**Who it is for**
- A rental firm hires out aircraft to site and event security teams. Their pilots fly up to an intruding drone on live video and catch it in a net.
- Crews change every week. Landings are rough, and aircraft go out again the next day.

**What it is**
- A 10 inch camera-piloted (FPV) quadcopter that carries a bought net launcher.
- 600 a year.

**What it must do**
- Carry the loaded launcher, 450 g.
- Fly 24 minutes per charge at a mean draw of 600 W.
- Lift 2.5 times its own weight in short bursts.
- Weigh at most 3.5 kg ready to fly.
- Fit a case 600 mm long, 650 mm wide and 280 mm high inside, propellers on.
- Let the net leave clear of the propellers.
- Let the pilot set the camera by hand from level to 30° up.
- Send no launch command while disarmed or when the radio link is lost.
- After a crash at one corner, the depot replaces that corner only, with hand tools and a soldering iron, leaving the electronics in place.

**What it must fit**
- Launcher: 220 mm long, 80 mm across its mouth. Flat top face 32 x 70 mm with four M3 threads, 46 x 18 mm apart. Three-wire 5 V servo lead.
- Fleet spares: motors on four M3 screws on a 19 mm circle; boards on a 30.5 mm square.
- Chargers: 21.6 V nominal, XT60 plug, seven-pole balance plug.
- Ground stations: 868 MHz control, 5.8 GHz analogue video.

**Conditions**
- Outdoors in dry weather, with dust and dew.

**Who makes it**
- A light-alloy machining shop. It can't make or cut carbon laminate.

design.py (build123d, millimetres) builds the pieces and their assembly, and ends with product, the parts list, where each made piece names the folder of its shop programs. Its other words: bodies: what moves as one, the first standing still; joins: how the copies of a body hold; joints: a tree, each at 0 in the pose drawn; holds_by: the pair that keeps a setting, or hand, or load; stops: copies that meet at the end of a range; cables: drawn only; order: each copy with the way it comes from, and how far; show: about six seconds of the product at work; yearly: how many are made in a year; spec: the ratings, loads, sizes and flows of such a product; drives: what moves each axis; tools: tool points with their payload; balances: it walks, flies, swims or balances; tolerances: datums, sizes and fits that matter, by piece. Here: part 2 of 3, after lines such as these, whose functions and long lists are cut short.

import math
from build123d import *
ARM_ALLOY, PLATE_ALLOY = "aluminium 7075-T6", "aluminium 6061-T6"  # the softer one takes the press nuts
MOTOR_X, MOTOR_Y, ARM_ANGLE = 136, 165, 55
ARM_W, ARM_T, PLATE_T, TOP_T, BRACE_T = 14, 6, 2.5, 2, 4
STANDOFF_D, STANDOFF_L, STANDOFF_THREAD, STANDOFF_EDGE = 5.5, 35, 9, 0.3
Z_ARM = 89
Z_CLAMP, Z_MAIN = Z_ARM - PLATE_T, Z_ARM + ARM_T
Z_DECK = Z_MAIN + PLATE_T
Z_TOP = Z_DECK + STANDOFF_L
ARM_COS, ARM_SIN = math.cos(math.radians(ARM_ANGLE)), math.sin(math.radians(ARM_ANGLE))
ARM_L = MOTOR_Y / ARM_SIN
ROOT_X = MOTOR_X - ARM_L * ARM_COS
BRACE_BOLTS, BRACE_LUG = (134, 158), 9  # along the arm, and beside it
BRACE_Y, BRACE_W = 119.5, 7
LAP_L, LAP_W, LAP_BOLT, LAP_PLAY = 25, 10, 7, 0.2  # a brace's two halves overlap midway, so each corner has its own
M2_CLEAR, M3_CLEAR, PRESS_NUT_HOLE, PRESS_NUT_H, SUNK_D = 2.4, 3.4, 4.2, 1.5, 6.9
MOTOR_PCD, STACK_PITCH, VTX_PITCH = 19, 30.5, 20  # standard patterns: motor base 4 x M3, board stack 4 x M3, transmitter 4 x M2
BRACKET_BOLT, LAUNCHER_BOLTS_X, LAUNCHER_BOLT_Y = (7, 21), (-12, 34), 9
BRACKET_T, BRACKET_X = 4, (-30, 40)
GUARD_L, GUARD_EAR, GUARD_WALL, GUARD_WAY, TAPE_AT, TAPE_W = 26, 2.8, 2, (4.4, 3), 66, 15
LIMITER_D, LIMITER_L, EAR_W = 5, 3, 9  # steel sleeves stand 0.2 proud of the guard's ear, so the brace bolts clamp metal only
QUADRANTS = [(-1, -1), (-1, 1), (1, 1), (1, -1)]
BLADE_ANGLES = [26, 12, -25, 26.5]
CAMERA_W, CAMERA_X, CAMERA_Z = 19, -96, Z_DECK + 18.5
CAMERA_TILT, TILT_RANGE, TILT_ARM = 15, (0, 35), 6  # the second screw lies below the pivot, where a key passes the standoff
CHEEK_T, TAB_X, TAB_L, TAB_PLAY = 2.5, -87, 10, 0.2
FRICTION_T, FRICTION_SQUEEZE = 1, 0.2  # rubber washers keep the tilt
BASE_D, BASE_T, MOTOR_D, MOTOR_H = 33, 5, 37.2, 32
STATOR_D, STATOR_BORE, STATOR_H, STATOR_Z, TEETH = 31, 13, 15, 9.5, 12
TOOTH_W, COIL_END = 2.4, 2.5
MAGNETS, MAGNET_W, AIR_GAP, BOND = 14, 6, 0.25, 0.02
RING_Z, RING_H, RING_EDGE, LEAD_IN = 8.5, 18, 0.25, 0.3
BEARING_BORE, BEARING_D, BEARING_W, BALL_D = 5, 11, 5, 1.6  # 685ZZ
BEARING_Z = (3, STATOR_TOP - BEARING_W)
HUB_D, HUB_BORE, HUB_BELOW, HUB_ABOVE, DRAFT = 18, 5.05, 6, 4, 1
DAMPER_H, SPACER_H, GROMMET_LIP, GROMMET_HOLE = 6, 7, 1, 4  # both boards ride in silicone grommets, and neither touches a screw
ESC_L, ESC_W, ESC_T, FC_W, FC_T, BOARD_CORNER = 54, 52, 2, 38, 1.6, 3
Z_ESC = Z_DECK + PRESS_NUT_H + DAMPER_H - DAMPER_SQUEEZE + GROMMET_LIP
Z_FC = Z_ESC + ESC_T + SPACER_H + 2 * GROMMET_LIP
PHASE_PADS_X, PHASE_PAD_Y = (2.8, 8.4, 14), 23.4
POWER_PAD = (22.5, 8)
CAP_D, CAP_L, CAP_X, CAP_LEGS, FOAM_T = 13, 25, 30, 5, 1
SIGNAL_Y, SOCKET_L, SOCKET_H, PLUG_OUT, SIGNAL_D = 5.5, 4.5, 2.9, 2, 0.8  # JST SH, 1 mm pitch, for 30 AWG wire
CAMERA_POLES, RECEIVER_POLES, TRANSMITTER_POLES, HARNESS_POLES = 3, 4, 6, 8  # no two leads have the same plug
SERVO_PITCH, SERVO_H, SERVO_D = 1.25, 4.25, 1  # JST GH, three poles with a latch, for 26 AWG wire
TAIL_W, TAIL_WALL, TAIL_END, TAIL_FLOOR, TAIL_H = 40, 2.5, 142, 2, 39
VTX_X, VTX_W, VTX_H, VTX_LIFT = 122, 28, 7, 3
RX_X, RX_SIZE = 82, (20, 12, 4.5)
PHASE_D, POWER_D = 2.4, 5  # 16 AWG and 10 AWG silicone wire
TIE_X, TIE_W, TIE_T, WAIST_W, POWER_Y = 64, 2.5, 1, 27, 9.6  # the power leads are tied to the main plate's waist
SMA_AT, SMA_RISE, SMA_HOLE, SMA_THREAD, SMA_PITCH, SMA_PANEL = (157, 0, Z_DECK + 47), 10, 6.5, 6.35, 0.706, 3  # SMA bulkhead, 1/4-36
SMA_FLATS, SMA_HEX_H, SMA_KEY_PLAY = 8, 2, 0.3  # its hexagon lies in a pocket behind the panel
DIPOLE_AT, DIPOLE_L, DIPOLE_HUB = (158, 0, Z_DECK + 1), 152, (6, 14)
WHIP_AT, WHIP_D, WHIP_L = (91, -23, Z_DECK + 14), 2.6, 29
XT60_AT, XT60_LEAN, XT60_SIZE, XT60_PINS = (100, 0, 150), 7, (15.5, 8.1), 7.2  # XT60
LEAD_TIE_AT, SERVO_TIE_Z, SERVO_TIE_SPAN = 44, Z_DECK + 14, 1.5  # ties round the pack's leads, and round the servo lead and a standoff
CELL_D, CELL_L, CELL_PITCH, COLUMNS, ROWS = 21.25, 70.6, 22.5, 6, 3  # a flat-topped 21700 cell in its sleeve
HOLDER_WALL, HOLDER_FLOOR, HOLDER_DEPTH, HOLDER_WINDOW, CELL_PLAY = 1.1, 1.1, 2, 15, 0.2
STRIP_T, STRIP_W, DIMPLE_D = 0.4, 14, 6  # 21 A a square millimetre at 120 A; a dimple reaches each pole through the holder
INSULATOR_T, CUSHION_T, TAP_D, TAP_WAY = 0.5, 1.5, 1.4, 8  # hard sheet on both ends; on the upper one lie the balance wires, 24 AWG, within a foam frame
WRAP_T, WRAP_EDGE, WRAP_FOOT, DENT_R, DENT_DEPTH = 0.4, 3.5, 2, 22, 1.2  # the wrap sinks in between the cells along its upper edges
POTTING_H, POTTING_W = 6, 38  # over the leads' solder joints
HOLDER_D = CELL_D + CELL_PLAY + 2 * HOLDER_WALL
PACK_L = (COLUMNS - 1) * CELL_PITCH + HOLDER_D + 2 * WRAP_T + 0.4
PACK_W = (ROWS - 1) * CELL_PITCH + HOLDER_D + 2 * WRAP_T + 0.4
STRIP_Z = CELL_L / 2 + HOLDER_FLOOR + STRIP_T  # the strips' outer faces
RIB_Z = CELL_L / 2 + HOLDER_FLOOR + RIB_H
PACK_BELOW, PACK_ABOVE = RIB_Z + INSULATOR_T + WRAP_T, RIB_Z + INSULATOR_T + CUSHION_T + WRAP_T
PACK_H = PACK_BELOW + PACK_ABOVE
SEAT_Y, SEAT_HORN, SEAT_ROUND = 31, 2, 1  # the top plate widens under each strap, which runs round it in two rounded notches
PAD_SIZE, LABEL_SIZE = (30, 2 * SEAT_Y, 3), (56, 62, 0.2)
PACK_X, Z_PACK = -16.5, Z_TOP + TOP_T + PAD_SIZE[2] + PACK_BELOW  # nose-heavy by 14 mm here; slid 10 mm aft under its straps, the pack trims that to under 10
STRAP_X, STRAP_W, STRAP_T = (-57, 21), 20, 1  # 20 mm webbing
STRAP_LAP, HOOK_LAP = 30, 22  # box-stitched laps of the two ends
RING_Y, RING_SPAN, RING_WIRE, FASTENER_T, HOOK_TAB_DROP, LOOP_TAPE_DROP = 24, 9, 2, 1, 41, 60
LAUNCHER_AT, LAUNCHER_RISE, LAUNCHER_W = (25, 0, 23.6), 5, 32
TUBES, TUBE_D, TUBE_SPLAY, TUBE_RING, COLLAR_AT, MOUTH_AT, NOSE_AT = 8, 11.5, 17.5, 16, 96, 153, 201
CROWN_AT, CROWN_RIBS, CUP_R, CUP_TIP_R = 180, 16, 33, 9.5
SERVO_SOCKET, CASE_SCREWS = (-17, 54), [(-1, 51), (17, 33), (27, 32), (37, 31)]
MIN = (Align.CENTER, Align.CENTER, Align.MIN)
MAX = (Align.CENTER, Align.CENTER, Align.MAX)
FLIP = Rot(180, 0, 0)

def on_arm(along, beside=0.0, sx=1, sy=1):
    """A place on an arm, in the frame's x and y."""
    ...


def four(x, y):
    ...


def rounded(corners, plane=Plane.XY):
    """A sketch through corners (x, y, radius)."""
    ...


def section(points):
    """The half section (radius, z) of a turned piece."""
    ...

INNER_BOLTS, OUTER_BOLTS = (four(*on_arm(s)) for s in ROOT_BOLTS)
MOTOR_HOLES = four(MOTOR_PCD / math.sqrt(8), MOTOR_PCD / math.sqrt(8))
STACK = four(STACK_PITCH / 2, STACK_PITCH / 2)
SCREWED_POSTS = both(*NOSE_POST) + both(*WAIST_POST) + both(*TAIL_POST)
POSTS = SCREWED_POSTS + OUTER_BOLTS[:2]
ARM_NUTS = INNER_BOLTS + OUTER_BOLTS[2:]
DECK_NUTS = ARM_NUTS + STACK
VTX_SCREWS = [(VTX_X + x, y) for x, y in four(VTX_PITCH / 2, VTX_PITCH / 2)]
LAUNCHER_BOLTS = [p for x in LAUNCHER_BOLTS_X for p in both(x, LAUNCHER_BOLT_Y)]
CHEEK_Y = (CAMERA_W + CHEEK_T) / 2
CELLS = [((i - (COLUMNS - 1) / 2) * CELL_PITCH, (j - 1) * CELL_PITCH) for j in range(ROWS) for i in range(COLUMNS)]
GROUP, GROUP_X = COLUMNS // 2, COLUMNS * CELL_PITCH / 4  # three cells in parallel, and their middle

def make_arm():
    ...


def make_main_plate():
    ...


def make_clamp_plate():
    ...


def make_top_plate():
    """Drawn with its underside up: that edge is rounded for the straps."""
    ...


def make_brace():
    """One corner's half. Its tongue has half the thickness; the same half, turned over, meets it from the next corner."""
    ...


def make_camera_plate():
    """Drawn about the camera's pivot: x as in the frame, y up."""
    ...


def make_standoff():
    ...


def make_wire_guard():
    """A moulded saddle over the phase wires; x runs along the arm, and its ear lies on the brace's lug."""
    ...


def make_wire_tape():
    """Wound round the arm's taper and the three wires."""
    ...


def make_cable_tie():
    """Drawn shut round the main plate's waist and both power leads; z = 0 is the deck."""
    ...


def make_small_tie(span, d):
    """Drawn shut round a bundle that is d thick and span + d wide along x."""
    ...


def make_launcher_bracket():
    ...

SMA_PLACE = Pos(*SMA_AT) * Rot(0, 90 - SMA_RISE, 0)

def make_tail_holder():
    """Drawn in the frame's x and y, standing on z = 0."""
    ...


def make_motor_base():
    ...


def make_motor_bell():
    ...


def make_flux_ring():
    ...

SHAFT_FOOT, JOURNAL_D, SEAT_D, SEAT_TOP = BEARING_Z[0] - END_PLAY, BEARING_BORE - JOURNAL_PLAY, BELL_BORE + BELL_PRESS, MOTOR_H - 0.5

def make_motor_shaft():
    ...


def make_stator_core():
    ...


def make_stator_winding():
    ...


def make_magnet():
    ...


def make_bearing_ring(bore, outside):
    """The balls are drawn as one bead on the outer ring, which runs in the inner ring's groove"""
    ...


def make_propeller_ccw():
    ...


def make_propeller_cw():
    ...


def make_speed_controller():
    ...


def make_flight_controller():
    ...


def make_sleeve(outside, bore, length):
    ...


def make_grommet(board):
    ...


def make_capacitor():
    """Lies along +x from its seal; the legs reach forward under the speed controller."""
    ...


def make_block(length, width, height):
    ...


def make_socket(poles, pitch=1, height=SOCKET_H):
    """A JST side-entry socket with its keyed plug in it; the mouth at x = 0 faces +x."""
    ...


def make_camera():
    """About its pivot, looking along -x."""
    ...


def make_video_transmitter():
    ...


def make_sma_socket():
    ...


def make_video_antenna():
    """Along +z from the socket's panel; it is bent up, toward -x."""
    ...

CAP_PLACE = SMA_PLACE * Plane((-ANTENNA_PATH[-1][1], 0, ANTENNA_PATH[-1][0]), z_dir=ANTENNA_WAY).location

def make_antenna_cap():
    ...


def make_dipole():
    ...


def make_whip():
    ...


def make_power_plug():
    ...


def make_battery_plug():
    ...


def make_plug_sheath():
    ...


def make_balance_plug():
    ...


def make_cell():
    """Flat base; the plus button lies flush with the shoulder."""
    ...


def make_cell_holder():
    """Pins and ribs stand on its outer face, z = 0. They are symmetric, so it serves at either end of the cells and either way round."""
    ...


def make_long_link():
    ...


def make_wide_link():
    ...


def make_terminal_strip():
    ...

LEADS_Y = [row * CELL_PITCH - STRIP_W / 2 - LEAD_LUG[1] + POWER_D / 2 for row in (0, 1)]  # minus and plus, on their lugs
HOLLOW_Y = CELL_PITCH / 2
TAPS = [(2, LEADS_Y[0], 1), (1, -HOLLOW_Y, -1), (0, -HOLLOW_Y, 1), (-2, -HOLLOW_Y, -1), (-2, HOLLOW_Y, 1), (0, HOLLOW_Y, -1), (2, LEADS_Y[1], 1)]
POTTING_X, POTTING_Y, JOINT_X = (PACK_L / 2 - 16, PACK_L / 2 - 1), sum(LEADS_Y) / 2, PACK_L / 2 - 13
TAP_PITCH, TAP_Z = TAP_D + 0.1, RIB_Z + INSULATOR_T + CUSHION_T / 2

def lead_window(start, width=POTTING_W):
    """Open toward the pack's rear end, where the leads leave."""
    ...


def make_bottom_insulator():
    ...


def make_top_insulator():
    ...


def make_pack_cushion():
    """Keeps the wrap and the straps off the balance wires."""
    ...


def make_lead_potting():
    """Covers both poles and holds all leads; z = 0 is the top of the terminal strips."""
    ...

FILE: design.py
def make_pack_wrap():
    crest = Vector(0, PACK_W / 2 - WRAP_EDGE, PACK_ABOVE - WRAP_EDGE) + Vector(0, 1, 1).normalized() * (WRAP_EDGE - DENT_DEPTH + DENT_R)
    dents = [Pos(k * CELL_PITCH, side * crest.Y, crest.Z) * Rot(side * 45, 0, 0) for k in (-1, 0, 1) for side in (-1, 1)]
    with BuildPart() as wrap:
        for inset, mode in ((0, Mode.ADD), (WRAP_T, Mode.SUBTRACT)):
            with BuildPart(mode=mode) as body:
                with BuildSketch(Plane.XY.offset(inset - PACK_BELOW)):
                    RectangleRounded(PACK_L - 2 * inset, PACK_W - 2 * inset, HOLDER_D / 2 + 0.6 - inset)
                extrude(amount=PACK_H - 2 * inset)
                fillet(body.edges().group_by(Axis.Z)[0], WRAP_FOOT - inset)
                fillet(body.edges().group_by(Axis.Z)[-1], WRAP_EDGE - inset)
                with Locations(*dents):
                    Cylinder(DENT_R + inset, 4 * WRAP_EDGE, mode=Mode.SUBTRACT)
        extrude(Pos(0, 0, STRIP_Z - 0.1) * lead_window(POTTING_X[0]), POTTING_H, mode=Mode.SUBTRACT)
    return wrap.part


def flat_pad(length, width, thickness, corner):
    with BuildPart() as pad:
        with BuildSketch():
            RectangleRounded(length, width, corner)
        extrude(amount=thickness)
    return pad.part


def make_label():
    return flat_pad(*LABEL_SIZE, 1.5)


def make_battery_pad():
    return flat_pad(*PAD_SIZE, 5)


def band(run, thickness):
    """The edge view of webbing that starts at the origin along +x, lying on y = 0. run: (straight, then a bend's angle, its inside radius); a positive angle bends up."""
    at, way, sides = Vector(0, 0), 0, ([], [])
    step = lambda length, angle: Vector(length, 0).rotate(Axis.Z, angle)
    for straight, angle, radius in run:
        for side, lift in zip(sides, (0, thickness)):
            side.append([at + step(lift, way + 90), at + step(lift, way + 90) + step(straight, way)])
        at += step(straight, way)
        if angle:
            centre = at + step(radius + thickness if angle > 0 else -radius, way + 90)
            for side in sides:
                side.append([centre + (side[-1][-1] - centre).rotate(Axis.Z, angle * k / 2) for k in range(3)])
            at, way = sides[0][-1][-1], way + angle
    with BuildSketch() as edge:
        with BuildLine():
            for points in sides[0] + sides[1] + [[sides[0][0][0], sides[1][0][0]], [sides[0][-1][-1], sides[1][-1][-1]]]:
                Line(*points) if len(points) == 2 else ThreePointArc(*points)
        make_face()
    return edge.sketch


TOP_FLAT, RING_BARS = PACK_W / 2 - WRAP_EDGE, (RING_Y - RING_SPAN / 2, RING_Y + RING_SPAN / 2)
SEAM_GAP, FASTENER_START = 0.1, RING_BARS[0] - RING_WIRE
TAIL_BEND = WRAP_EDGE + STRAP_T + SEAM_GAP


def strap_run():
    """From the lap that is sewn round the ring's far bar, down the pack, under the top plate, up again, then through the ring and back."""
    inward, down, step = PACK_W / 2 - WRAP_FOOT - SEAT_Y + SEAT_ROUND, WRAP_FOOT + PAD_SIZE[2] + TOP_T - SEAT_ROUND, WRAP_FOOT - SEAT_ROUND
    slant = math.sqrt(inward ** 2 + down ** 2 - step ** 2)
    lean, side, (near, far) = math.degrees(math.atan2(inward, down) + math.atan2(step, slant)), PACK_H - WRAP_EDGE - WRAP_FOOT, RING_BARS
    return [(STRAP_LAP, 90, TAIL_BEND), (TOP_FLAT - far, 180, RING_WIRE / 2), (TOP_FLAT - far, -90, WRAP_EDGE), (side, -lean, WRAP_FOOT), (slant, lean - 90, SEAT_ROUND),
            (2 * (SEAT_Y - SEAT_ROUND), lean - 90, SEAT_ROUND), (slant, -lean, WRAP_FOOT), (side, -90, WRAP_EDGE), (TOP_FLAT + near, 180, RING_WIRE / 2), (RING_WIRE + HOOK_LAP, 0, 0)]


# The loop tape is sewn on the strap, and the hook tab under the strap's free end; they grip over 100 mm, which holds 200 N.
LOOP_TAPE_RUN = [(FASTENER_START + TOP_FLAT, 90, WRAP_EDGE + STRAP_T), (LOOP_TAPE_DROP, 0, 0)]
HOOK_TAB_RUN = [(FASTENER_START + TOP_FLAT, 90, WRAP_EDGE + STRAP_T + FASTENER_T), (HOOK_TAB_DROP, 0, 0)]


def webbing(run, thickness):
    with BuildPart() as web:
        extrude(Plane.XZ * band(run, thickness), STRAP_W / 2, both=True)
    return web.part


def make_strap():
    return webbing(strap_run(), STRAP_T)


def make_loop_tape():
    return webbing(LOOP_TAPE_RUN, FASTENER_T)


def make_hook_tab():
    return webbing(HOOK_TAB_RUN, FASTENER_T)


def make_strap_ring():
    with BuildPart() as ring:
        with BuildSketch(mode=Mode.PRIVATE) as way:
            RectangleRounded(STRAP_W + 6, RING_SPAN, 2.5)
        with BuildSketch(Plane.YZ):
            with Locations((RING_SPAN / 2, 0)):
                Circle(RING_WIRE / 2)
        sweep(path=way.sketch.wire())
    return ring.part


# ================================================================ Launcher: outsides only

LAUNCHER_PLACE = Pos(*LAUNCHER_AT) * Rot(0, LAUNCHER_RISE - 90, 0)
Z_LAUNCHER = Z_CLAMP - BRACKET_T
STEM_D = 20
TUBE_L = (MOUTH_AT - COLLAR_AT) / math.cos(math.radians(TUBE_SPLAY))
TUBE_PLACES = [Rot(0, 0, (k + 0.5) * 360 / TUBES) * Pos(TUBE_RING, 0, COLLAR_AT) * Rot(0, TUBE_SPLAY, 0) for k in range(TUBES)]


def make_launcher_body():
    """Drawn in the frame's place."""
    h, (x0, x1), top = LAUNCHER_W / 2, BRACKET_X, Z_LAUNCHER
    with BuildPart() as body:
        extrude(rounded([(x0, top, 0), (x0, 52, 2), (-4, 48, 2), (7, 44, 2), (10.5, 12, 2), (x1 + 2, 9.5, 2), (x1, top, 0)], Plane.XZ), h, both=True)
        chamfer(body.faces().sort_by(Axis.Y)[0].edges() + body.faces().sort_by(Axis.Y)[-1].edges(), 1)
        with Locations(*[Pos(25, side * h, 28.5) * Rot(0, LAUNCHER_RISE, 0) for side in (-1, 1)]):
            Box(36, 1.6, 1, mode=Mode.SUBTRACT)  # seam of the clamp's cap
        with Locations(*[(12, side * h, 60) for side in (-1, 1)]):
            Box(0.8, 1.2, 42, mode=Mode.SUBTRACT)  # seam of the housing
        with Locations(LAUNCHER_PLACE):
            Cylinder(STEM_D / 2, 30, align=MIN, mode=Mode.SUBTRACT)
        with Locations((SERVO_SOCKET[0], -h, SERVO_SOCKET[1])):
            Box(10, 4, 4, mode=Mode.SUBTRACT)
        with Locations(*[(*p, top) for p in LAUNCHER_BOLTS]):
            Cylinder(1.5, 8, align=MAX, mode=Mode.SUBTRACT)
    return body.part


def make_case_screw():
    with BuildPart() as head:
        Cylinder(2.3, 1.6, align=MIN)
        fillet(head.edges().sort_by(Axis.Z)[-1], 0.9)
        with BuildSketch(Plane.XY.offset(1.6)):
            RegularPolygon(0.9, 6)
        extrude(amount=-1, mode=Mode.SUBTRACT)
    return head.part


def make_launcher_head():
    """The bright cone and its ring of tubes, all solid."""
    with BuildPart() as head:
        revolve(section([(0, 0), (STEM_D / 2, 0), (STEM_D / 2, 45), (16, COLLAR_AT - 3), (22, COLLAR_AT - 3), (22.5, COLLAR_AT), (0, COLLAR_AT)]), Axis.Z)
        with Locations((0, 0, COLLAR_AT)):
            Sphere(CUP_TIP_R, mode=Mode.SUBTRACT)
        with Locations(*[place * Pos(0, 0, -1) for place in TUBE_PLACES]):
            Cylinder(TUBE_D / 2, TUBE_L + 1, align=MIN)
    return head.part


def make_net_weight():
    """Only the end that shows at a tube's mouth, where its cord is tied"""
    with BuildPart() as end:
        Cone(4, 2.5, 3, align=MIN)
    return end.part


def make_net_cartridge():
    """A plain cone with a round tip, and a ribbed crown."""
    with BuildPart() as cartridge:
        with BuildSketch(Plane.XZ):
            with BuildLine():
                Polyline((11, NOSE_AT), (0, NOSE_AT), (0, COLLAR_AT - CUP_TIP_R))
                RadiusArc((0, COLLAR_AT - CUP_TIP_R), (CUP_TIP_R, COLLAR_AT), -CUP_TIP_R)
                Line((CUP_TIP_R, COLLAR_AT), (CUP_R - 2, 164))
                ThreePointArc((CUP_R - 2, 164), (CUP_R - 0.8, 172), (CUP_R - 2, CROWN_AT))
                Line((CUP_R - 2, CROWN_AT), (CUP_R - 3.5, CROWN_AT))
                ThreePointArc((CUP_R - 3.5, CROWN_AT), (21, 191.5), (11, NOSE_AT))
            make_face()
        revolve(axis=Axis.Z)
        for k in range(CROWN_RIBS):
            groove = rounded([(26, CROWN_AT + 0.5, 0), (CUP_R, CROWN_AT + 0.5, 0), (CUP_R, NOSE_AT + 1, 0), (8, NOSE_AT + 1, 0), (8, NOSE_AT - 2, 0)], Plane.XZ)
            extrude(Rot(0, 0, k * 360 / CROWN_RIBS) * groove, 1.1, both=True, mode=Mode.SUBTRACT)
    return cartridge.part


# ================================================================ Standard parts

def make_screw(d, length, head):
    with BuildPart() as screw:
        shank = [(0, -length), (d * 0.38, -length), (d / 2, d * 0.12 - length)]
        top = {"button": 1.65, "cap": d, "countersunk": 0}[head]
        with BuildSketch(Plane.XZ):
            with BuildLine():
                if head == "button":  # ISO 7380 M3
                    Polyline((1.3, top), (0, top), *shank, (d / 2, 0), (2.85, 0), (2.85, 0.25))
                    RadiusArc((2.85, 0.25), (1.3, top), -3.2)
                elif head == "cap":  # ISO 4762 M2
                    Polyline((0, top), *shank, (d / 2, 0), (1.9, 0), (1.9, top - 0.2), (1.7, top), close=True)
                else:  # ISO 10642 M3
                    Polyline((0, top), *shank, (d / 2, -1.86), (3.36, 0), close=True)
            make_face()
        revolve(axis=Axis.Z)
        with BuildSketch(Plane.XY.offset(top)):
            RegularPolygon(1 if d > 2 else 0.75, 6, major_radius=False)
        extrude(amount=-1.1, mode=Mode.SUBTRACT)
    return screw.part


def make_nut(d, flats, hexagon, height):
    with BuildPart() as nut:
        with BuildSketch():
            RegularPolygon(flats / 2, 6, major_radius=False)
        extrude(amount=hexagon)
        if height > hexagon:
            with Locations((0, 0, hexagon)):
                Cone(flats * 0.47, flats * 0.4, height - hexagon, align=MIN)
        Cylinder(d / 2, height, align=MIN, mode=Mode.SUBTRACT)
    return nut.part


def make_press_nut():
    with BuildPart() as nut:
        revolve(section([(1.5, -0.9), (PRESS_NUT_HOLE / 2, -0.9), (PRESS_NUT_HOLE / 2, 0), (3.15, 0), (3.15, PRESS_NUT_H), (1.5, PRESS_NUT_H)]), Axis.Z)
    return nut.part


# ================================================================ Places

HEADINGS = [math.degrees(math.atan2(sy * ARM_SIN, sx * ARM_COS)) for sx, sy in QUADRANTS]
ARMS = [Pos(sx * ROOT_X, 0, Z_MAIN) * Rot(0, 0, a) for (sx, sy), a in zip(QUADRANTS, HEADINGS)]  # on top of each arm, at its root
HANDS = [sx * sy for sx, sy in QUADRANTS]  # 1: anticlockwise from above
MOTORS = [arm * Pos(ARM_L, 0, 0) for arm in ARMS]
HUBS = [Pos(sx * MOTOR_X, sy * MOTOR_Y, Z_MAIN) * Rot(0, 0, a) for (sx, sy), a in zip(QUADRANTS, BLADE_ANGLES)]
BRACE_SCREWS = [on_arm(s, BRACE_LUG, *q) for q in QUADRANTS for s in BRACE_BOLTS]
LAPS = [Pos(x, y, Z_ARM) if hand > 0 else Pos(x, y, Z_ARM - BRACE_T) * FLIP for (x, y), hand in zip(four(LAP_BOLT, BRACE_Y), HANDS)]  # under each lap screw's head
CAMERA = Pos(CAMERA_X, 0, CAMERA_Z) * Rot(0, CAMERA_TILT, 0)
CAMERA_SCREWS = [CAMERA * Pos(0, side * (CAMERA_W / 2 + CHEEK_T), z) * Rot(-side * 90, 0, 0) for side in (-1, 1) for z in (0, -TILT_ARM)]
PACK = Pos(PACK_X, 0, Z_PACK)
PACK_TOP = Z_PACK + PACK_ABOVE
STRAP_TIP = (PACK_W / 2 + 2 * STRAP_T + SEAM_GAP, PACK_TOP + STRAP_T + RING_WIRE - TAIL_BEND - STRAP_LAP)
SERVO_POST = OUTER_BOLTS[0]
XT60 = Pos(*XT60_AT) * Rot(0, XT60_LEAN, 0)
BALANCE_PLUG = Pos(91, -13, 221) * Rot(0, 130, 0)
# The six groups of three cells run in series from the rear middle (minus) round by the left and the nose to the rear right (plus).
PLUS_UP = {(1, 0): False, (1, -1): True, (-1, -1): False, (-1, 0): True, (-1, 1): False, (1, 1): True}
UNDER_CELLS, OVER_CELLS = Pos(0, 0, -STRIP_Z), Pos(0, 0, STRIP_Z) * FLIP
ESC_TOP, FC_TOP, VTX_Z = Z_ESC + ESC_T, Z_FC + FC_T, Z_DECK + TAIL_FLOOR + VTX_LIFT
SOCKET_X, HARNESS_X = FC_W / 2 - 0.5, ESC_L / 2 - 0.5
BACK = Rot(0, 0, 180)

if __name__ == "__main__":
    arm, brace, camera_plate, standoff = make_arm(), make_brace(), make_camera_plate(), make_standoff()
    wire_guard, limiter, wire_tape, press_nut = make_wire_guard(), make_sleeve(LIMITER_D, M3_CLEAR, LIMITER_L), make_wire_tape(), make_press_nut()
    base, bell, flux_ring, shaft = make_motor_base(), make_motor_bell(), make_flux_ring(), make_motor_shaft()
    core, winding, magnet = make_stator_core(), make_stator_winding(), make_magnet()
    inner_ring, outer_ring = make_bearing_ring(BEARING_BORE, 6.9), make_bearing_ring(7.3, BEARING_D)
    prop_ccw, prop_cw = make_propeller_ccw(), make_propeller_cw()
    m3 = {length: make_screw(3, length, "button") for length in (6, 10, 14, 16, 30)}
    m2_6, m2_12, m3_sunk = make_screw(2, 6, "cap"), make_screw(2, 12, "cap"), make_screw(3, 10, "countersunk")
    m3_nut, m5_nut, m3_washer, m5_washer = make_nut(3, 5.5, 2.4, 4), make_nut(5, 8, 4.7, 6.2), make_sleeve(7, 3.2, 0.5), make_sleeve(10, 5.3, 1)
    damper, spacer, grommet, power_grommet = make_sleeve(6, 3.1, DAMPER_H), make_sleeve(5, 3.2, SPACER_H), make_grommet(FC_T), make_grommet(ESC_T)
    harness_socket, sheath, battery_pad, net_weight = make_socket(HARNESS_POLES), make_plug_sheath(), make_battery_pad(), make_net_weight()
    cell, holder = make_cell(), make_cell_holder()
    long_link, wide_link, terminal = make_long_link(), make_wide_link(), make_terminal_strip()
    strap, loop_tape, hook_tab, strap_ring = make_strap(), make_loop_tape(), make_hook_tab(), make_strap_ring()
    friction_washer, case_screw, across = make_sleeve(5, 2, FRICTION_T), make_case_screw(), Rot(0, 0, -90) * FLIP
    assembly = Compound(children=[
        Pos(0, 0, Z_MAIN) * make_main_plate(),  # Main plate-1
        Pos(0, 0, Z_CLAMP) * make_clamp_plate(),  # Clamp plate-1
        Pos(0, 0, Z_TOP + TOP_T) * FLIP * make_top_plate(),  # Top plate-1
        *[place * (Pos(0, 0, -ARM_T) if hand > 0 else FLIP) * arm for place, hand in zip(ARMS, HANDS)],  # Arm
        *[Rot(0, 0, 90 - 90 * sy) * (Pos(0, 0, Z_ARM - BRACE_T) if sx == sy else Pos(0, 0, Z_ARM) * Rot(0, 180, 0)) * brace for sx, sy in QUADRANTS],  # Brace
        *[Pos(x, y, Z_DECK) * standoff for x, y in POSTS],  # Standoff
        *[Pos(x, y, Z_DECK) * press_nut for x, y in DECK_NUTS],  # Press nut
        *[Pos(x, y, Z_ARM) * press_nut for x, y in four(*BRACKET_BOLT)],  # Press nut
        *[Pos(x, y, Z_ARM - BRACE_T) * FLIP * press_nut for x, y in BRACE_SCREWS],  # Press nut
        *[place * Pos(0, 0, -BRACE_T) * FLIP * press_nut for place in LAPS],  # Press nut
        *[Pos(x, y, Z_CLAMP) * FLIP * m3[14] for x, y in ARM_NUTS],  # Arm bolt, thread lock
        *[Pos(x, y, Z_CLAMP) * FLIP * m3[16] for x, y in OUTER_BOLTS[:2]],  # Long arm bolt, thread lock
        *[Pos(x, y, Z_MAIN) * FLIP * m3[10] for x, y in SCREWED_POSTS],  # Frame screw, thread lock
        *[Pos(x, y, Z_TOP + TOP_T) * m3[10] for x, y in POSTS],  # Frame screw, thread lock
        *[Pos(x, y, Z_LAUNCHER) * FLIP * m3[10] for x, y in four(*BRACKET_BOLT)],  # Frame screw, thread lock
        *[Pos(x, y, Z_MAIN + LIMITER_L) * m3[16] for x, y in BRACE_SCREWS],  # Brace bolt, thread lock
        *[place * m3[6] for place in LAPS],  # Lap screw, thread lock
        *[Pos(x, y, Z_MAIN) * limiter for x, y in BRACE_SCREWS],  # Compression limiter
        *[place * Pos(sum(BRACE_BOLTS) / 2, 0, 0) * Rot(0, 0, 90 - 90 * hand) * wire_guard for place, hand in zip(ARMS, HANDS)],  # Wire guard
        *[place * Pos(TAPE_AT, 0, 0) * wire_tape for place in ARMS],  # Wire tape
        *[place * base for place in MOTORS],  # Motor base
        *[place * Pos(x, y, -ARM_T) * FLIP * m3[10] for place in MOTORS for x, y in MOTOR_HOLES],  # Motor screw, thread lock
        *[place * Pos(0, 0, STATOR_Z) * core for place in MOTORS],  # Stator core
        *[place * Pos(0, 0, STATOR_Z) * winding for place in MOTORS],  # Stator winding
        *[place * Pos(0, 0, z) * outer_ring for place in MOTORS for z in BEARING_Z],  # Bearing outer ring
        *[place * Pos(0, 0, z) * inner_ring for place in HUBS for z in BEARING_Z],  # Bearing inner ring
        *[place * shaft for place in HUBS],  # Motor shaft
        *[place * bell for place in HUBS],  # Motor bell
        *[place * Pos(0, 0, RING_Z) * flux_ring for place in HUBS],  # Rotor flux ring
        *[place * Pos(0, 0, STATOR_Z) * Rot(0, 0, k * 360 / MAGNETS) * magnet for place in HUBS for k in range(MAGNETS)],  # Magnet
        *[place * Pos(0, 0, SHAFT_FOOT) * FLIP * m3_washer for place in HUBS],  # Shaft washer
        *[place * Pos(0, 0, SHAFT_FOOT - 0.5) * FLIP * m3[6] for place in HUBS],  # Shaft screw, thread lock
        *[place * Pos(0, 0, MOTOR_H + HUB_BELOW) * prop_ccw for place in HUBS[0::2]],  # Propeller CCW
        *[place * Pos(0, 0, MOTOR_H + HUB_BELOW) * prop_cw for place in HUBS[1::2]],  # Propeller CW
        *[place * Pos(0, 0, MOTOR_H + HUB_BELOW + HUB_ABOVE) * m5_washer for place in HUBS],  # Hub washer
        *[place * Pos(0, 0, MOTOR_H + HUB_BELOW + HUB_ABOVE + 1) * m5_nut for place in HUBS],  # Hub nut
        *[Pos(x, y, Z_MAIN) * FLIP * m3[30] for x, y in STACK],  # Stack screw, thread lock
        *[Pos(x, y, Z_ESC - GROMMET_LIP - DAMPER_H) * damper for x, y in STACK],  # Stack damper
        *[Pos(x, y, Z_ESC - GROMMET_LIP) * power_grommet for x, y in STACK],  # Speed controller grommet
        Pos(0, 0, Z_ESC) * make_speed_controller(),  # Speed controller-1
        *[Pos(x, y, ESC_TOP + GROMMET_LIP) * spacer for x, y in STACK],  # Stack spacer
        *[Pos(x, y, Z_FC - GROMMET_LIP) * grommet for x, y in STACK],  # Grommet
        Pos(0, 0, Z_FC) * make_flight_controller(),  # Flight controller-1
        *[Pos(x, y, FC_TOP + GROMMET_LIP) * m3_nut for x, y in STACK],  # Stack nut
        Pos(CAP_X, 0, Z_DECK + FOAM_T + CAP_D / 2) * make_capacitor(),  # Capacitor-1
        Pos(CAP_X + CAP_L / 2, 0, Z_DECK) * make_block(18, 10, FOAM_T),  # Foam tape-1
        Pos(TIE_X, 0, Z_DECK) * make_cable_tie(),  # Cable tie-1
        Pos(-HARNESS_X, 0, ESC_TOP) * BACK * harness_socket,  # Harness socket-1
        Pos(-SOCKET_X, 0, Z_FC) * BACK * FLIP * harness_socket,  # Harness socket-2
        BACK * Pos(SOCKET_X, -SIGNAL_Y, FC_TOP) * make_socket(CAMERA_POLES),  # Camera socket-1
        BACK * Pos(SOCKET_X, SIGNAL_Y, FC_TOP) * make_socket(3, SERVO_PITCH, SERVO_H),  # Servo socket-1
        Pos(SOCKET_X, -SIGNAL_Y, FC_TOP) * make_socket(RECEIVER_POLES),  # Receiver socket-1
        Pos(SOCKET_X, SIGNAL_Y, FC_TOP) * make_socket(TRANSMITTER_POLES),  # Transmitter socket-1
        Pos(*SERVO_POST, SERVO_TIE_Z) * BACK * Pos(SERVO_TIE_SPAN / 2, 0) * make_small_tie(SERVO_TIE_SPAN, STANDOFF_D),  # Servo lead tie-1
        *[Pos(CAMERA_X, y + CHEEK_T / 2, CAMERA_Z) * Rot(90, 0, 0) * camera_plate for y in (-CHEEK_Y, CHEEK_Y)],  # Camera plate
        CAMERA * make_camera(),  # Camera-1
        *[place * friction_washer for place in CAMERA_SCREWS],  # Friction washer
        *[place * Pos(0, 0, FRICTION_T - FRICTION_SQUEEZE) * m2_6 for place in CAMERA_SCREWS],  # Camera screw, nylon patch
        Pos(0, 0, Z_DECK) * make_tail_holder(),  # Tail holder-1
        Pos(VTX_X, 0, VTX_Z) * make_video_transmitter(),  # Video transmitter-1
        *[Pos(x, y, Z_MAIN) * FLIP * m2_12 for x, y in VTX_SCREWS],  # Transmitter screw, thread lock
        Pos(RX_X, 0, Z_DECK) * make_block(*RX_SIZE),  # Receiver-1
        SMA_PLACE * make_sma_socket(),  # Antenna socket-1
        SMA_PLACE * make_nut(SMA_THREAD, SMA_FLATS, 2, 2),  # Antenna socket nut, thread lock-1
        SMA_PLACE * make_video_antenna(),  # Video antenna-1
        CAP_PLACE * make_antenna_cap(),  # Antenna cap-1
        Pos(*DIPOLE_AT) * Rot(90, 0, 0) * make_dipole(),  # Dipole antenna-1
        Pos(*WHIP_AT) * make_whip(),  # Whip antenna-1
        *[Pos(x, 0, Z_TOP + TOP_T) * battery_pad for x in STRAP_X],  # Battery pad
        *[PACK * Pos(x, y) * Rot(0 if PLUS_UP[math.copysign(1, x), round(y / CELL_PITCH)] else 180, 0, 0) * cell for x, y in CELLS],  # Battery cell
        *[PACK * turn * Pos(0, 0, -HOLDER_FLOOR - CELL_L / 2) * holder for turn in (Rot(0, 0, 0), FLIP)],  # Cell holder
        *[PACK * Pos(0, y) * end * long_link for y, end in ((CELL_PITCH, UNDER_CELLS), (-CELL_PITCH, OVER_CELLS))],  # Long link
        *[PACK * Pos(x * GROUP_X, y * CELL_PITCH / 2) * end * wide_link for x, y, end in ((1, -1, UNDER_CELLS), (-1, -1, UNDER_CELLS), (-1, 1, OVER_CELLS))],  # Wide link
        *[PACK * Pos(GROUP_X, y) * BACK * OVER_CELLS * terminal for y in (0, CELL_PITCH)],  # Terminal strip
        PACK * Pos(0, 0, -RIB_Z - INSULATOR_T) * make_bottom_insulator(),  # Bottom insulator-1
        PACK * Pos(0, 0, RIB_Z) * make_top_insulator(),  # Top insulator-1
        PACK * Pos(0, 0, RIB_Z + INSULATOR_T) * make_pack_cushion(),  # Pack cushion-1
        PACK * Pos(0, 0, STRIP_Z) * make_lead_potting(),  # Lead potting-1
        PACK * make_pack_wrap(),  # Pack wrap-1
        Pos(sum(STRAP_X) / 2, -PACK_W / 2, Z_PACK - 2) * Rot(90, 0, 0) * make_label(),  # Label-1
        *[Pos(x, *STRAP_TIP) * Rot(-90, 0, 0) * across * strap for x in STRAP_X],  # Strap
        *[Pos(x, FASTENER_START, PACK_TOP + STRAP_T + FASTENER_T) * across * loop_tape for x in STRAP_X],  # Loop tape

        *[Pos(x, FASTENER_START, PACK_TOP + STRAP_T + 2 * FASTENER_T) * across * hook_tab for x in STRAP_X],  # Hook tab
        *[Pos(x, RING_Y, PACK_TOP + STRAP_T + RING_WIRE / 2) * strap_ring for x in STRAP_X],  # Strap ring
        XT60 * make_power_plug(),  # Power plug-1
        XT60 * Pos(0, 0, 15) * make_battery_plug(),  # Battery plug-1
        *[XT60 * place * sheath for place in (FLIP, Pos(0, 0, 21.5))],  # Plug sheath
        XT60 * Pos(0, 0, LEAD_TIE_AT) * make_small_tie(POWER_D + 0.1, POWER_D + 0.1),  # Battery lead tie-1
        BALANCE_PLUG * make_balance_plug(),  # Balance plug-1
        Pos(0, 0, Z_LAUNCHER) * make_launcher_bracket(),  # Launcher bracket-1
        *[Pos(x, y, Z_CLAMP - 0.09) * m3_sunk for x, y in LAUNCHER_BOLTS],  # Launcher screw, thread lock
        Pos(0, 0, 0) * make_launcher_body(),  # Launcher body-1
        *[Pos(x, side * LAUNCHER_W / 2, z) * Rot(-side * 90, 0, 0) * case_screw for side in (-1, 1) for x, z in CASE_SCREWS],  # Launcher case screw
        LAUNCHER_PLACE * make_launcher_head(),  # Launcher head-1
        LAUNCHER_PLACE * make_net_cartridge(),  # Net cartridge-1
        *[LAUNCHER_PLACE * place * Pos(0, 0, TUBE_L) * net_weight for place in TUBE_PLACES],  # Net weight
    ])


# ================================================================ Wiring

def lead(d, colour, points, bodies=()):
    """A wire through points; a point may bring its own direction as a second triple."""
    places = [Vector(*p[:3]) for p in points]
    ways = [Vector(*p[3:]) if len(p) > 3 else (places[min(k + 1, len(places) - 1)] - places[k]).normalized() + (places[k] - places[k - 1]).normalized() for k, p in enumerate(points)]
    return {"d": d, "finish": colour, "through": [[bodies[k] if k < len(bodies) else "frame", list(p), list(w.normalized())] for k, (p, w) in enumerate(zip(places, ways))]}


def at(place, *point):
    """A point of a placed piece, with its direction if it has one, in the frame."""
    where = (place * Pos(*point[:3])).position
    return (*where, *((place * Pos(*point[3:])).position - place.position)) if len(point) > 3 else tuple(where)


def loom(d, colours, points, steps=(), bodies=()):
    """Wires side by side: along y, or at each point by its step from one wire to the next."""
    shift = lambda p, step, k: (*(v + s * (k - (len(colours) - 1) / 2) for v, s in zip(p, step)), *p[3:])
    return [lead(d, f"{colour} plastic", [shift(p, step, k) for p, step in zip(points, steps or [(0, 1, 0)] * len(points))], bodies) for k, colour in enumerate(colours)]


def phase_wire(sx, sy, pad_x, beside):
    along, z = (sx * ARM_COS, sy * ARM_SIN, 0), Z_MAIN + PHASE_D / 2 + 0.05
    return lead(PHASE_D, "black rubber", [
        (sx * pad_x, sy * PHASE_PAD_Y, ESC_TOP + PHASE_D / 2, *along), *[(*on_arm(s, beside, sx, sy), z, *along) for s in (TAPE_AT - TAPE_W / 2 - 1, ARM_L - 24)],
        (*on_arm(ARM_L - 12.2, beside, sx, sy), Z_MAIN + STATOR_Z - COIL_END - 0.9, sx * ARM_COS, sy * ARM_SIN, 1.2)])


def power_way(pin, side):
    """From the plug down through the top plate's notch, under the cable tie, and up to the speed controller's pad."""
    (x, y), way = POWER_PAD, side * POWER_Y
    return [at(XT60, pin, 0, -7, 0, 0, -1), at(XT60, pin, 0, -15, 0, 0, -1), (89.5 + pin, side * 5.5, 113 - pin / 4, -0.64, side * 0.22, -0.77), (TIE_X, way, Z_DECK + POWER_D / 2 + 0.05, -1, 0, 0),
            (43, way, 105.8, -1, 0, 0.4), (x, side * y, ESC_TOP + POWER_D / 2, -1, -side * 0.08, 0)]


def battery_lead(colour, y, side, loop):
    return lead(POWER_D, colour, [*[at(PACK, x, y, STRIP_Z + POWER_D / 2, 1, 0, 0) for x in (JOINT_X, POTTING_X[1])], loop,
                                  at(XT60, side * (POWER_D + 0.1) / 2, 0, LEAD_TIE_AT, 0, 0, -1), at(XT60, side * XT60_PINS / 2, 0, 28.5, 0, 0, -1)])


def balance_tap(k, column, y, end):
    """From the plug through the potting and along the top insulator to its hole; to a lower strip it goes on down the hollow, which is 10 mm wide."""
    beside, hole = (k - 3) * TAP_PITCH, Vector(column * CELL_PITCH, y, TAP_Z)
    lane = POTTING_Y + beside
    turn = Vector(min(hole.X + 16, POTTING_X[0]), lane, TAP_Z)
    way = (hole - turn).normalized() if column > 1 else Vector(-1, y / HOLLOW_Y, 0).normalized()
    inside = [(x, lane, TAP_Z, -1, 0, 0) for x in sorted({PACK_L / 2, POTTING_X[0], turn.X}, reverse=True)]
    if end > 0:
        inside += [(*(hole - way * TAP_WAY / 2), *way), (hole.X, hole.Y, STRIP_Z + TAP_D / 2, *way)]
    else:
        inside += [(*(hole + way * -2.5), *way), (*(hole + way * 2 - Vector(0, 0, 5)), 0, 0, -1), (hole.X, hole.Y, STRIP_T - STRIP_Z, 0, 0, -1)]
    return lead(TAP_D, RED if k else "black plastic", [at(BALANCE_PLUG, 0, (k - 3) * BALANCE_PITCH, 0, 0, 0, -1), (72, beside * 1.2 - 3, 227, -1, 0.4, -0.3), *[at(PACK, *p) for p in inside]])


def net_cord(k):
    place = LAUNCHER_PLACE * Rot(0, 0, (k + 0.5) * 360 / TUBES)
    mouth = TUBE_RING + (MOUTH_AT + 2.5 - COLLAR_AT) * math.tan(math.radians(TUBE_SPLAY))
    side = [(mouth, 1, MOUTH_AT + 2.5, 0, 0.5, 1), (CUP_R - 0.4, 6.5, 171, 0, 0, 1)]
    return lead(1.2, "white plastic", [at(place, *p) for p in [*side, (CUP_R - 0.7, 0, CROWN_AT - 1, 0, -1, 0), *[(r, -t, z, -a, b, -c) for r, t, z, a, b, c in reversed(side)]]])


SIGNAL_Z, PLUG_X = FC_TOP + SOCKET_H / 2, SOCKET_X + PLUG_OUT
RX_Z, RX_FRONT, RX_REAR = Z_DECK + 3.2, RX_X - RX_SIZE[0] / 2, RX_X + RX_SIZE[0] / 2
BALANCE_PITCH, RED = 2.5, "#e23a2e plastic"  # JST XH
SERVO_TIED = (SERVO_POST[0] - (STANDOFF_D + SERVO_D + 0.1) / 2, SERVO_POST[1])
# Rails and circuits:
#   VBAT 21.6 V (18 to 25.2): cells, links, 10 AWG leads, XT60, speed controller. 21 A in hover, 60 A lasting (the plug's limit), 120 A briefly. Pulling the XT60 isolates everything.
#   The pack has no fuse or protection board, which would cut the motors in flight: the flight controller warns at 18 V, and the charger balances by the seven taps.
#   The speed controller reports the current at 10 mV per ampere, true to 209 A; from that the flight controller limits it to 120 A.
#   Motors: each on its own three-phase bridge of the speed controller, by three 16 AWG wires; no brake or encoder. The board is cooled by the airstream and its leads, and bears load only in flight.
#   10 V gate supply, 0.1 A, and 3.3 V, 0.1 A: made on the speed controller.
#   VBAT, 1 A, four throttle lines, current and telemetry: harness to the flight controller. Only its three 36 V converters take VBAT, which braking rotors lift to 26.5 V.
#   12 V, 1 A: converter of the flight controller, for the video transmitter (0.5 A).
#   5 V, 3 A: converter of the flight controller, for camera and receiver. 3.3 V, 0.2 A: processor, gyroscope, barometer, display overlay.
#   5 V, 1 A, to the servo lead: from a converter of its own, which limits a short circuit to under 2 A, and is off at start-up, while disarmed and when the link is lost.
#   Stop: the radio's arming switch, and the failsafe when the link is lost, by way of the receiver's lead.
CABLES = [
    *[phase_wire(sx, sy, x, t) for sx, sy in QUADRANTS for x, t in zip(PHASE_PADS_X, (2.5, 0, -2.5))],
    lead(POWER_D, RED, power_way(-XT60_PINS / 2, -1)), lead(POWER_D, "black rubber", power_way(XT60_PINS / 2, 1)),
    lead(POWER_D + 0.1, "black plastic", power_way(-XT60_PINS / 2, -1)[1:]),  # not a wire: the sleeve that keeps the plus lead from chafing on the frame
    battery_lead(RED, LEADS_Y[1], -1, (82, 9, 229, 1, -0.3, 0)), battery_lead("black rubber", LEADS_Y[0], 1, (84, 0, 216, 1, 0.3, -0.2)),
    *[balance_tap(k, *tap) for k, tap in enumerate(TAPS)],
    *loom(SIGNAL_D, ["black", "red", *["white"] * 6], [(-HARNESS_X - PLUG_OUT, 0, ESC_TOP + SOCKET_H / 2, -1, 0, 0), (-32, 0, 113, 0, 0, 1), (-28.5, 0, 116.5, 1, 0, 0), (-PLUG_X, 0, Z_FC - SOCKET_H / 2, 1, 0, 0)]),
    *loom(SIGNAL_D, ["black", "red", "yellow"], [at(CAMERA, 10.5, 2, 0, 1, 0, 0), (-68, 3, 106, 1, 0, 0), (-48, SIGNAL_Y, 120, 1, 0, 0.3), (-PLUG_X, SIGNAL_Y, SIGNAL_Z, 1, 0, 0)], bodies=["camera"]),
    *loom(SIGNAL_D, ["black", "red", "yellow", "white"], [(PLUG_X, SIGNAL_Y, SIGNAL_Z, 1, 0, 0), (48, 3, 117.5, 1, -0.1, -0.3), (78, 2, 105.5, 1, 0, -0.05), (VTX_X - VTX_W / 2, 3, VTX_Z + 2.5, 1, 0, 0)]),
    *loom(SIGNAL_D, ["black", "red", "white", "green"], [(PLUG_X, -SIGNAL_Y, SIGNAL_Z, 1, 0, 0), (48, -3, 117, 1, 0.1, -0.4), (TIE_X + 2, -3, 106, 0.5, 0, -1), (RX_FRONT, -3, RX_Z - 1, 1, 0, 0)]),
    *loom(SERVO_D, ["brown", "red", "orange"],
          [(-PLUG_X, -SIGNAL_Y, FC_TOP + SERVO_H / 2, -1, 0, 0), (-38, -13, 122, -0.5, -1, -0.4), *[(*SERVO_TIED, SERVO_TIE_Z + z, 0, 0, -1) for z in (2, -2)], (-37.5, -28, 103.5, 0.8, -1, -0.3),
           (-19, -31, 96, 0.5, 0, -1), (SERVO_SOCKET[0], -28, 66, 0, 0, -1), (SERVO_SOCKET[0], 2 - LAUNCHER_W / 2, SERVO_SOCKET[1], 0, 1, 0)],
          [(0, SERVO_PITCH, 0), (-0.8, 0.8, 0), (0, 1.05, 0), (0, 1.05, 0), (0.8, 0.8, 0), (0.8, 0.8, 0), (1.1, 0, 0), (2.54, 0, 0)]),
    lead(1.8, "black plastic", [(VTX_X + 8, 0, VTX_Z + VTX_H, 0, 0, 1), (VTX_X + 9, 0, 130, 0.1, 0, 1), at(SMA_PLACE, 0, 0, -11, 0, 0, 1)]),
    lead(1.2, "black plastic", [(RX_REAR, -2, RX_Z, 1, 0, 0), (134, 0, RX_Z, 1, 0, 0), (DIPOLE_AT[0] - 2.6, 0, DIPOLE_AT[2] + 1.5, 1, 0, 0)]),
    lead(1.2, "black plastic", [(RX_X, -RX_SIZE[1] / 2, RX_Z - 1, 0, -1, 0), (RX_X - 2, -19, 109, 0, -0.45, 1), (85.5, -23, 117.5, 1, -0.2, 0), (*WHIP_AT, 0, 0, -1)]),
    *[net_cord(k) for k in range(TUBES)],  # not wires: the cords that show on the bought cartridge
]


# ================================================================ Product

def copies(name, first, last=None):
    return [f"{name}-{k}" for k in range(first, (last or first) + 1)]


def share(name, k, each=1):
    """The copies that belong to the k-th of several like units."""
    return copies(name, k * each + 1, (k + 1) * each)


def put(names, way, travel):
    return {"put": [names] if isinstance(names, str) else names, "from": list(way), "travel": travel}


def made(name, material, finish, **more):
    return {name: {"folder": name.lower().replace(" ", "_"), "material": material, "finish": finish, **more}}


def bought(name, what, finish, material=None, grams=None, **more):
    return {name: {"bought": what, "finish": finish, **({"material": material, "grams": grams} if material else {}), **more}}


def thread(d, pitch, start, end, male=False):
    return {"male": male, "d": d, "pitch": pitch, "from": list(start), "to": list(end)}


UP, DOWN, AFT, LEFT, RIGHT = (0, 0, 1), (0, 0, -1), (1, 0, 0), (0, -1, 0), (0, 1, 0)
BLACK = "#1b1c1e plastic"
ANODISED = "#1d1d20 paint"  # the look of black anodising
LAUNCHER = "net launcher module with its net cartridge, sealed unit, 5 V servo input"
XT60H = "XT60H plug pair with sheaths, 60 A lasting, 180 A briefly"
STATOR = "brushless motor stator 3115, 12 teeth, wound for 900 rpm/V, 25 V 60 A, sensorless"
ARM_BOLT, LONG_BOLT, FRAME_SCREW, MOTOR_SCREW, SHAFT_SCREW, LAUNCHER_SCREW = (f"{n}, thread lock" for n in ("Arm bolt", "Long arm bolt", "Frame screw", "Motor screw", "Shaft screw", "Launcher screw"))
BRACE_BOLT, LAP_SCREW, STACK_SCREW, VTX_SCREW, SMA_NUT = (f"{n}, thread lock" for n in ("Brace bolt", "Lap screw", "Stack screw", "Transmitter screw", "Antenna socket nut"))
CAMERA_SCREW = "Camera screw, nylon patch"  # liquid thread lock would crack the camera's case
SOCKETS = ["Camera socket-1", "Servo socket-1", "Receiver socket-1", "Transmitter socket-1"]
PROPS = ["Propeller CCW-1", "Propeller CW-1", "Propeller CCW-2", "Propeller CW-2"]
BRACE_NUTS = [[f"Press nut-{n}" for n in (15 + 2 * k, 16 + 2 * k, 23 + k)] for k in range(4)]  # of each half: two at the arm, one at the lap
XT60_WAY, SMA_WAY = at(XT60, 0, 0, 0, 0, 0, 1)[3:], at(SMA_PLACE, 0, 0, 0, 0, 0, 1)[3:]
LAUNCHER_WAY = at(LAUNCHER_PLACE, 0, 0, 0, 0, 0, 1)[3:]
back = lambda way: [-v for v in way]
group_cells = lambda x, y: [f"Battery cell-{k + 1}" for k, p in enumerate(CELLS) if p[0] * x > 0 and round(p[1] / CELL_PITCH) == y]
WELDS = {"Long link-1": [(1, 1), (-1, 1)], "Long link-2": [(1, -1), (-1, -1)], "Wide link-1": [(1, 0), (1, -1)], "Wide link-2": [(-1, 0), (-1, -1)], "Wide link-3": [(-1, 0), (-1, 1)],
         "Terminal strip-1": [(1, 0)], "Terminal strip-2": [(1, 1)]}


def motor_steps(k):
    """The glued rotor is balanced with epoxy putty before it slides into its bearings; the putty is not drawn"""
    one = lambda name: f"{name}-{k + 1}"
    bearing = lambda j: [f"Bearing {ring} ring-{2 * k + j}" for ring in ("outer", "inner")]
    return [{"group": f"rotor {k + 1}", "steps": [{"put": [one("Motor shaft")]}, put(one("Motor bell"), UP, 30), put(one("Rotor flux ring"), DOWN, 28), put(share("Magnet", k, MAGNETS), DOWN, 26)]},
            {"group": f"motor {k + 1}", "steps": [{"put": [one("Motor base")]}, put(bearing(1), DOWN, 12), put(bearing(2), UP, 10), put([one("Stator core"), one("Stator winding")], UP, 22),
                                                  put(f"@rotor {k + 1}", UP, 30), put(one("Shaft washer"), DOWN, 8), put(one(SHAFT_SCREW), DOWN, 14)]},
            put(f"@motor {k + 1}", UP, 40), put(share(MOTOR_SCREW, k, 4), DOWN, 18)]


ORDER = [
    {"put": ["Main plate-1"]}, put(copies("Press nut", 1, 10), UP, 8), put(copies(STACK_SCREW, 1, 4), DOWN, 35), *[put(arm, DOWN, 15) for arm in copies("Arm", 1, 4)],
    {"group": "clamp plate", "steps": [{"put": ["Clamp plate-1"]}, put(copies("Press nut", 11, 14), UP, 8)]}, put("@clamp plate", DOWN, 15), put(copies(ARM_BOLT, 1, 6), DOWN, 22),
    put(copies("Standoff", 1, 8), UP, 40), put(copies(LONG_BOLT, 1, 2) + copies(FRAME_SCREW, 1, 6), DOWN, 26),
    *[step for k in range(4) for step in motor_steps(k)],
    # The halves with the upper tongues (2 and 4) go on first.
    *[{"group": f"brace {k + 1}", "steps": [{"put": [f"Brace-{k + 1}"]}, put(nuts[:2], DOWN, 8), put(nuts[2], DOWN if hand > 0 else UP, 8)]} for k, (nuts, hand) in enumerate(zip(BRACE_NUTS, HANDS))],
    *[{"group": f"guard {k + 1}", "steps": [{"put": [f"Wire guard-{k + 1}"]}, put(share("Compression limiter", k, 2), UP, 8)]} for k in range(4)],
    *[put(f"@brace {k}", DOWN, 15) for k in (2, 4, 1, 3)], *[put(f"@guard {k + 1}", UP, 15) for k in range(4)], put(copies(BRACE_BOLT, 1, 8), UP, 22), *[put([f"{LAP_SCREW}-{k}", f"{LAP_SCREW}-{k + 2}"], way, 12) for k, way in ((1, UP), (2, DOWN))], {"put": copies("Wire tape", 1, 4), "in_place": "wound"},
    put(copies("Stack damper", 1, 4) + ["Foam tape-1", "Receiver-1"], UP, 40),
    {"group": "speed controller", "steps": [{"put": ["Speed controller-1"]}, put("Harness socket-1", UP, 8), put("Capacitor-1", AFT, 12), put(copies("Speed controller grommet", 1, 4), UP, 8)]},
    put("@speed controller", UP, 40),
    {"put": ["Cable tie-1"], "in_place": "tied"}, put(copies("Stack spacer", 1, 4), UP, 30),
    {"group": "flight controller", "steps": [{"put": ["Flight controller-1"]}, put("Harness socket-2", DOWN, 8), put(SOCKETS, UP, 8), put(copies("Grommet", 1, 4), UP, 8)]},
    put("@flight controller", UP, 25), put(copies("Stack nut", 1, 4), UP, 16),
    {"group": "tail", "steps": [{"put": ["Tail holder-1"]}, put("Antenna socket-1", back(SMA_WAY), 14), put(f"{SMA_NUT}-1", SMA_WAY, 12), put("Dipole antenna-1", AFT, 15), put("Whip antenna-1", DOWN, 15)]},
    put("@tail", UP, 60), put("Video transmitter-1", UP, 60), put(copies(VTX_SCREW, 1, 4), DOWN, 16),
    {"group": "camera", "steps": [{"put": ["Camera-1"]}, put("Camera plate-1", LEFT, 10), put("Camera plate-2", RIGHT, 10),
                                  *[put(share(name, k, 2), way, 10) for k, way in enumerate((LEFT, RIGHT)) for name in ("Friction washer", CAMERA_SCREW)]]},
    put("@camera", UP, 45), put("Top plate-1", UP, 25), put(copies(FRAME_SCREW, 7, 14), UP, 15), put(copies("Battery pad", 1, 2), UP, 10), put(["Video antenna-1", "Antenna cap-1"], SMA_WAY, 15),
    {"group": "launcher", "steps": [{"put": ["Launcher body-1", "Launcher head-1", *copies("Launcher case screw", 1, 8)]}, put("Launcher bracket-1", UP, 10), put(copies(LAUNCHER_SCREW, 1, 4), UP, 15)]},
    put("@launcher", DOWN, 20), put(copies(FRAME_SCREW, 15, 18), DOWN, 15), {"put": ["Servo lead tie-1"], "in_place": "tied"},
    {"group": "battery", "steps": [
        {"put": ["Cell holder-1"]}, put(copies("Battery cell", 1, 18), UP, 15), put("Cell holder-2", UP, 10),
        # Each strip is set on its pins and welded before the next is laid. The terminals come last, with the free ends of their wires sleeved.
        *[put(strip, DOWN, 10) for strip in ("Long link-1", "Wide link-1", "Wide link-2")], put("Bottom insulator-1", DOWN, 10),
        *[put(strip, UP, 10) for strip in ("Long link-2", "Wide link-3", "Terminal strip-1", "Terminal strip-2")], put("Top insulator-1", UP, 10), put("Pack cushion-1", UP, 10),
        {"put": ["Pack wrap-1"], "in_place": "wound"},  # a sleeve and end patches, shrunk on with hot air
        {"put": ["Lead potting-1"], "in_place": "poured"}, put("Label-1", LEFT, 10)]},
    put("@battery", UP, 40), put(copies("Strap ring", 1, 2), UP, 15), *[put(copies(tape, 1, 2), (0, -1, 1), 20) for tape in ("Loop tape", "Hook tab")],
    {"put": copies("Strap", 1, 2), "in_place": "threaded"},  # ring, tape and tab are sewn on, and the strap is threaded, before the pack goes on
    put(PROPS, UP, 28),  # each is balanced on a mandrel first
    put(copies("Hub washer", 1, 4), UP, 14), put(copies("Hub nut", 1, 4), UP, 14), put(["Net cartridge-1", *copies("Net weight", 1, TUBES)], LAUNCHER_WAY, 70),
    put(["Power plug-1", "Battery plug-1", *copies("Plug sheath", 1, 2)], XT60_WAY, 30), put("Balance plug-1", AFT, 20),  # each plug comes on its leads, with board or pack
    {"put": ["Battery lead tie-1"], "in_place": "tied"},
]

product = {
    "name": "FPV quadcopter drone with net launcher",
    "yearly": 600,
    "balances": True,  # it has no legs: it takes off from a stand, and at rest leans on launcher and arm
    "pieces": {
        **{name: piece for n in ("Main plate", "Clamp plate", "Top plate", "Brace", "Camera plate") for name, piece in made(n, PLATE_ALLOY, ANODISED).items()}, **made("Arm", ARM_ALLOY, ANODISED),
        **made("Standoff", "aluminium 7075-T6", ANODISED), **made("Launcher bracket", "aluminium 6061-T6", ANODISED),
        **made("Wire guard", "PA6-GF30", BLACK), **made("Tail holder", "PA12", "#2a2c30 plastic"),
        **made("Motor base", "aluminium 7075-T6", ANODISED), **made("Motor bell", "aluminium 7075-T6", ANODISED),
        **made("Rotor flux ring", "mild steel S235", "#1d1d20 paint"), **made("Motor shaft", "stainless steel 303", "stainless steel"),
        **made("Propeller CCW", "PA6-GF30", BLACK), **made("Propeller CW", "PA6-GF30", BLACK),
        **made("Speed controller", "FR4", "black plastic"), **made("Flight controller", "FR4", "black plastic"),
        **made("Cell holder", "PC-ABS V0", BLACK), **made("Label", "PET", "#1d6238 plastic"), **made("Battery pad", "rubber EPDM", "black rubber"),
        **made("Bottom insulator", "phenolic laminate", "#b89a4a plastic"), **made("Top insulator", "phenolic laminate", "#b89a4a plastic"), **made("Pack cushion", "foam", BLACK),
        **{name: piece for n in ("Long link", "Wide link", "Terminal strip") for name, piece in made(n, "copper", "nickel").items()},
        **made("Strap", "fabric", "#55532a plastic"), **made("Loop tape", "fabric", "#55532a plastic"), **made("Hook tab", "fabric", "#161616 plastic"),
        **bought("Press nut", "CLINCH M3", "zinc steel"), **bought("Compression limiter", "knurled steel compression limiter M3, 3.4 x 5 x 3", "zinc steel", "steel", 0.25),
        **bought(ARM_BOLT, "ISO7380 M3x14", "blackened steel"), **bought(LONG_BOLT, "ISO7380 M3x16", "blackened steel"),
        **bought(FRAME_SCREW, "ISO7380 M3x10", "blackened steel"), **bought(BRACE_BOLT, "ISO7380 M3x16", "blackened steel"), **bought(LAP_SCREW, "ISO7380 M3x6", "blackened steel"), **bought(MOTOR_SCREW, "ISO7380 M3x10", "blackened steel"),
        **bought(SHAFT_SCREW, "ISO7380 M3x6", "blackened steel"), **bought("Shaft washer", "ISO7089 M3", "stainless steel"), **bought(STACK_SCREW, "ISO7380 M3x30", "blackened steel"),
        **bought("Stack nut", "ISO10511 M3", "zinc steel"), **bought("Hub washer", "ISO7089 M5", "blackened steel"), **bought("Hub nut", "ISO7040 M5", "zinc steel"),
        **bought("Friction washer", "rubber washer 2 x 5 x 1", "black rubber", "rubber NBR", 0.02),
        **bought(CAMERA_SCREW, "ISO4762 M2x6", "blackened steel"), **bought(VTX_SCREW, "ISO4762 M2x12", "blackened steel"), **bought(LAUNCHER_SCREW, "ISO10642 M3x10", "blackened steel"),
        **bought("Bearing outer ring", "BEARING 685", "steel"), **bought("Bearing inner ring", "BEARING 685", "steel"),
        **bought("Stator core", STATOR, "#4b5a4b paint", "electrical steel M270-35A", 38), **bought("Stator winding", STATOR, "copper", "copper", 20),
        **bought("Magnet", "arc magnet NdFeB N52H 15 x 6 x 1.1", "nickel", "NdFeB", 0.77),
        **bought("Wire tape", "cloth harness tape 15 mm", "#161616 plastic", "fabric", 0.3), **bought("Foam tape", "double-sided foam tape 10 x 1", "grey plastic", "foam", 0.1),
        **bought("Stack damper", "silicone vibration damper M3 6 x 6", "black rubber", "silicone", 0.2), **bought("Stack spacer", "nylon spacer M3 5 x 7", BLACK, "PA6", 0.1),
        **bought("Grommet", "silicone board grommet M3 for a 4 mm hole in a 1.6 mm board", "#2f86c4 plastic", "silicone", 0.1),
        **bought("Speed controller grommet", "silicone board grommet M3 for a 4 mm hole in a 2 mm board", "black rubber", "silicone", 0.1),
        **bought("Capacitor", "electrolytic capacitor 1000 uF 50 V, low ESR, 13 x 25", "#22252e plastic", "aluminium", 5),
        **bought("Harness socket", "JST SH 8-pole socket with its plug", "white plastic", "PA6", 0.3), **bought("Servo socket", "JST GH 3-pole socket with its plug", "white plastic", "PA6", 0.2),
        **{name: piece for n, poles in (("Camera", CAMERA_POLES), ("Receiver", RECEIVER_POLES), ("Transmitter", TRANSMITTER_POLES))
           for name, piece in bought(f"{n} socket", f"JST SH {poles}-pole socket with its plug", "white plastic", "PA6", 0.2).items()},
        **bought("Camera", "analogue FPV camera 19 mm, 1200 lines, 5 V 0.6 W", BLACK, "ABS", 9,  # its threads are brass inserts
                 threads=[thread(2, 0.4, (0, side * CAMERA_W / 2, z), (0, side * (CAMERA_W / 2 - 4.5), z)) for z in (0, -TILT_ARM) for side in (-1, 1)]),
        **bought("Video transmitter", "video transmitter 5.8 GHz with heat sink, 7 to 26 V 6 W", "#2b2b2e paint", "aluminium", 14,
                 threads=[thread(2, 0.4, (x, y, 0), (x, y, 5)) for x, y in four(VTX_PITCH / 2, VTX_PITCH / 2)]),
        **bought("Receiver", "diversity radio receiver 868 MHz, 5 V 0.5 W, in heat-shrink", "#30343a plastic", "PVC", 2),
        **bought("Antenna socket", "SMA bulkhead socket on a pigtail", "brass", "brass", 3, threads=[thread(SMA_THREAD, SMA_PITCH, (0, 0, 0), (0, 0, 9), True)]),
        **bought(SMA_NUT, "SMA panel nut 1/4-36", "brass", "brass", 0.4, threads=[thread(SMA_THREAD, SMA_PITCH, (0, 0, 0), (0, 0, 2))]),
        **bought("Video antenna", "video antenna 5.8 GHz, SMA, 160 mm", BLACK, "PVC", 9, threads=[thread(SMA_THREAD, SMA_PITCH, (0, 0, 5), (0, 0, 9))]),
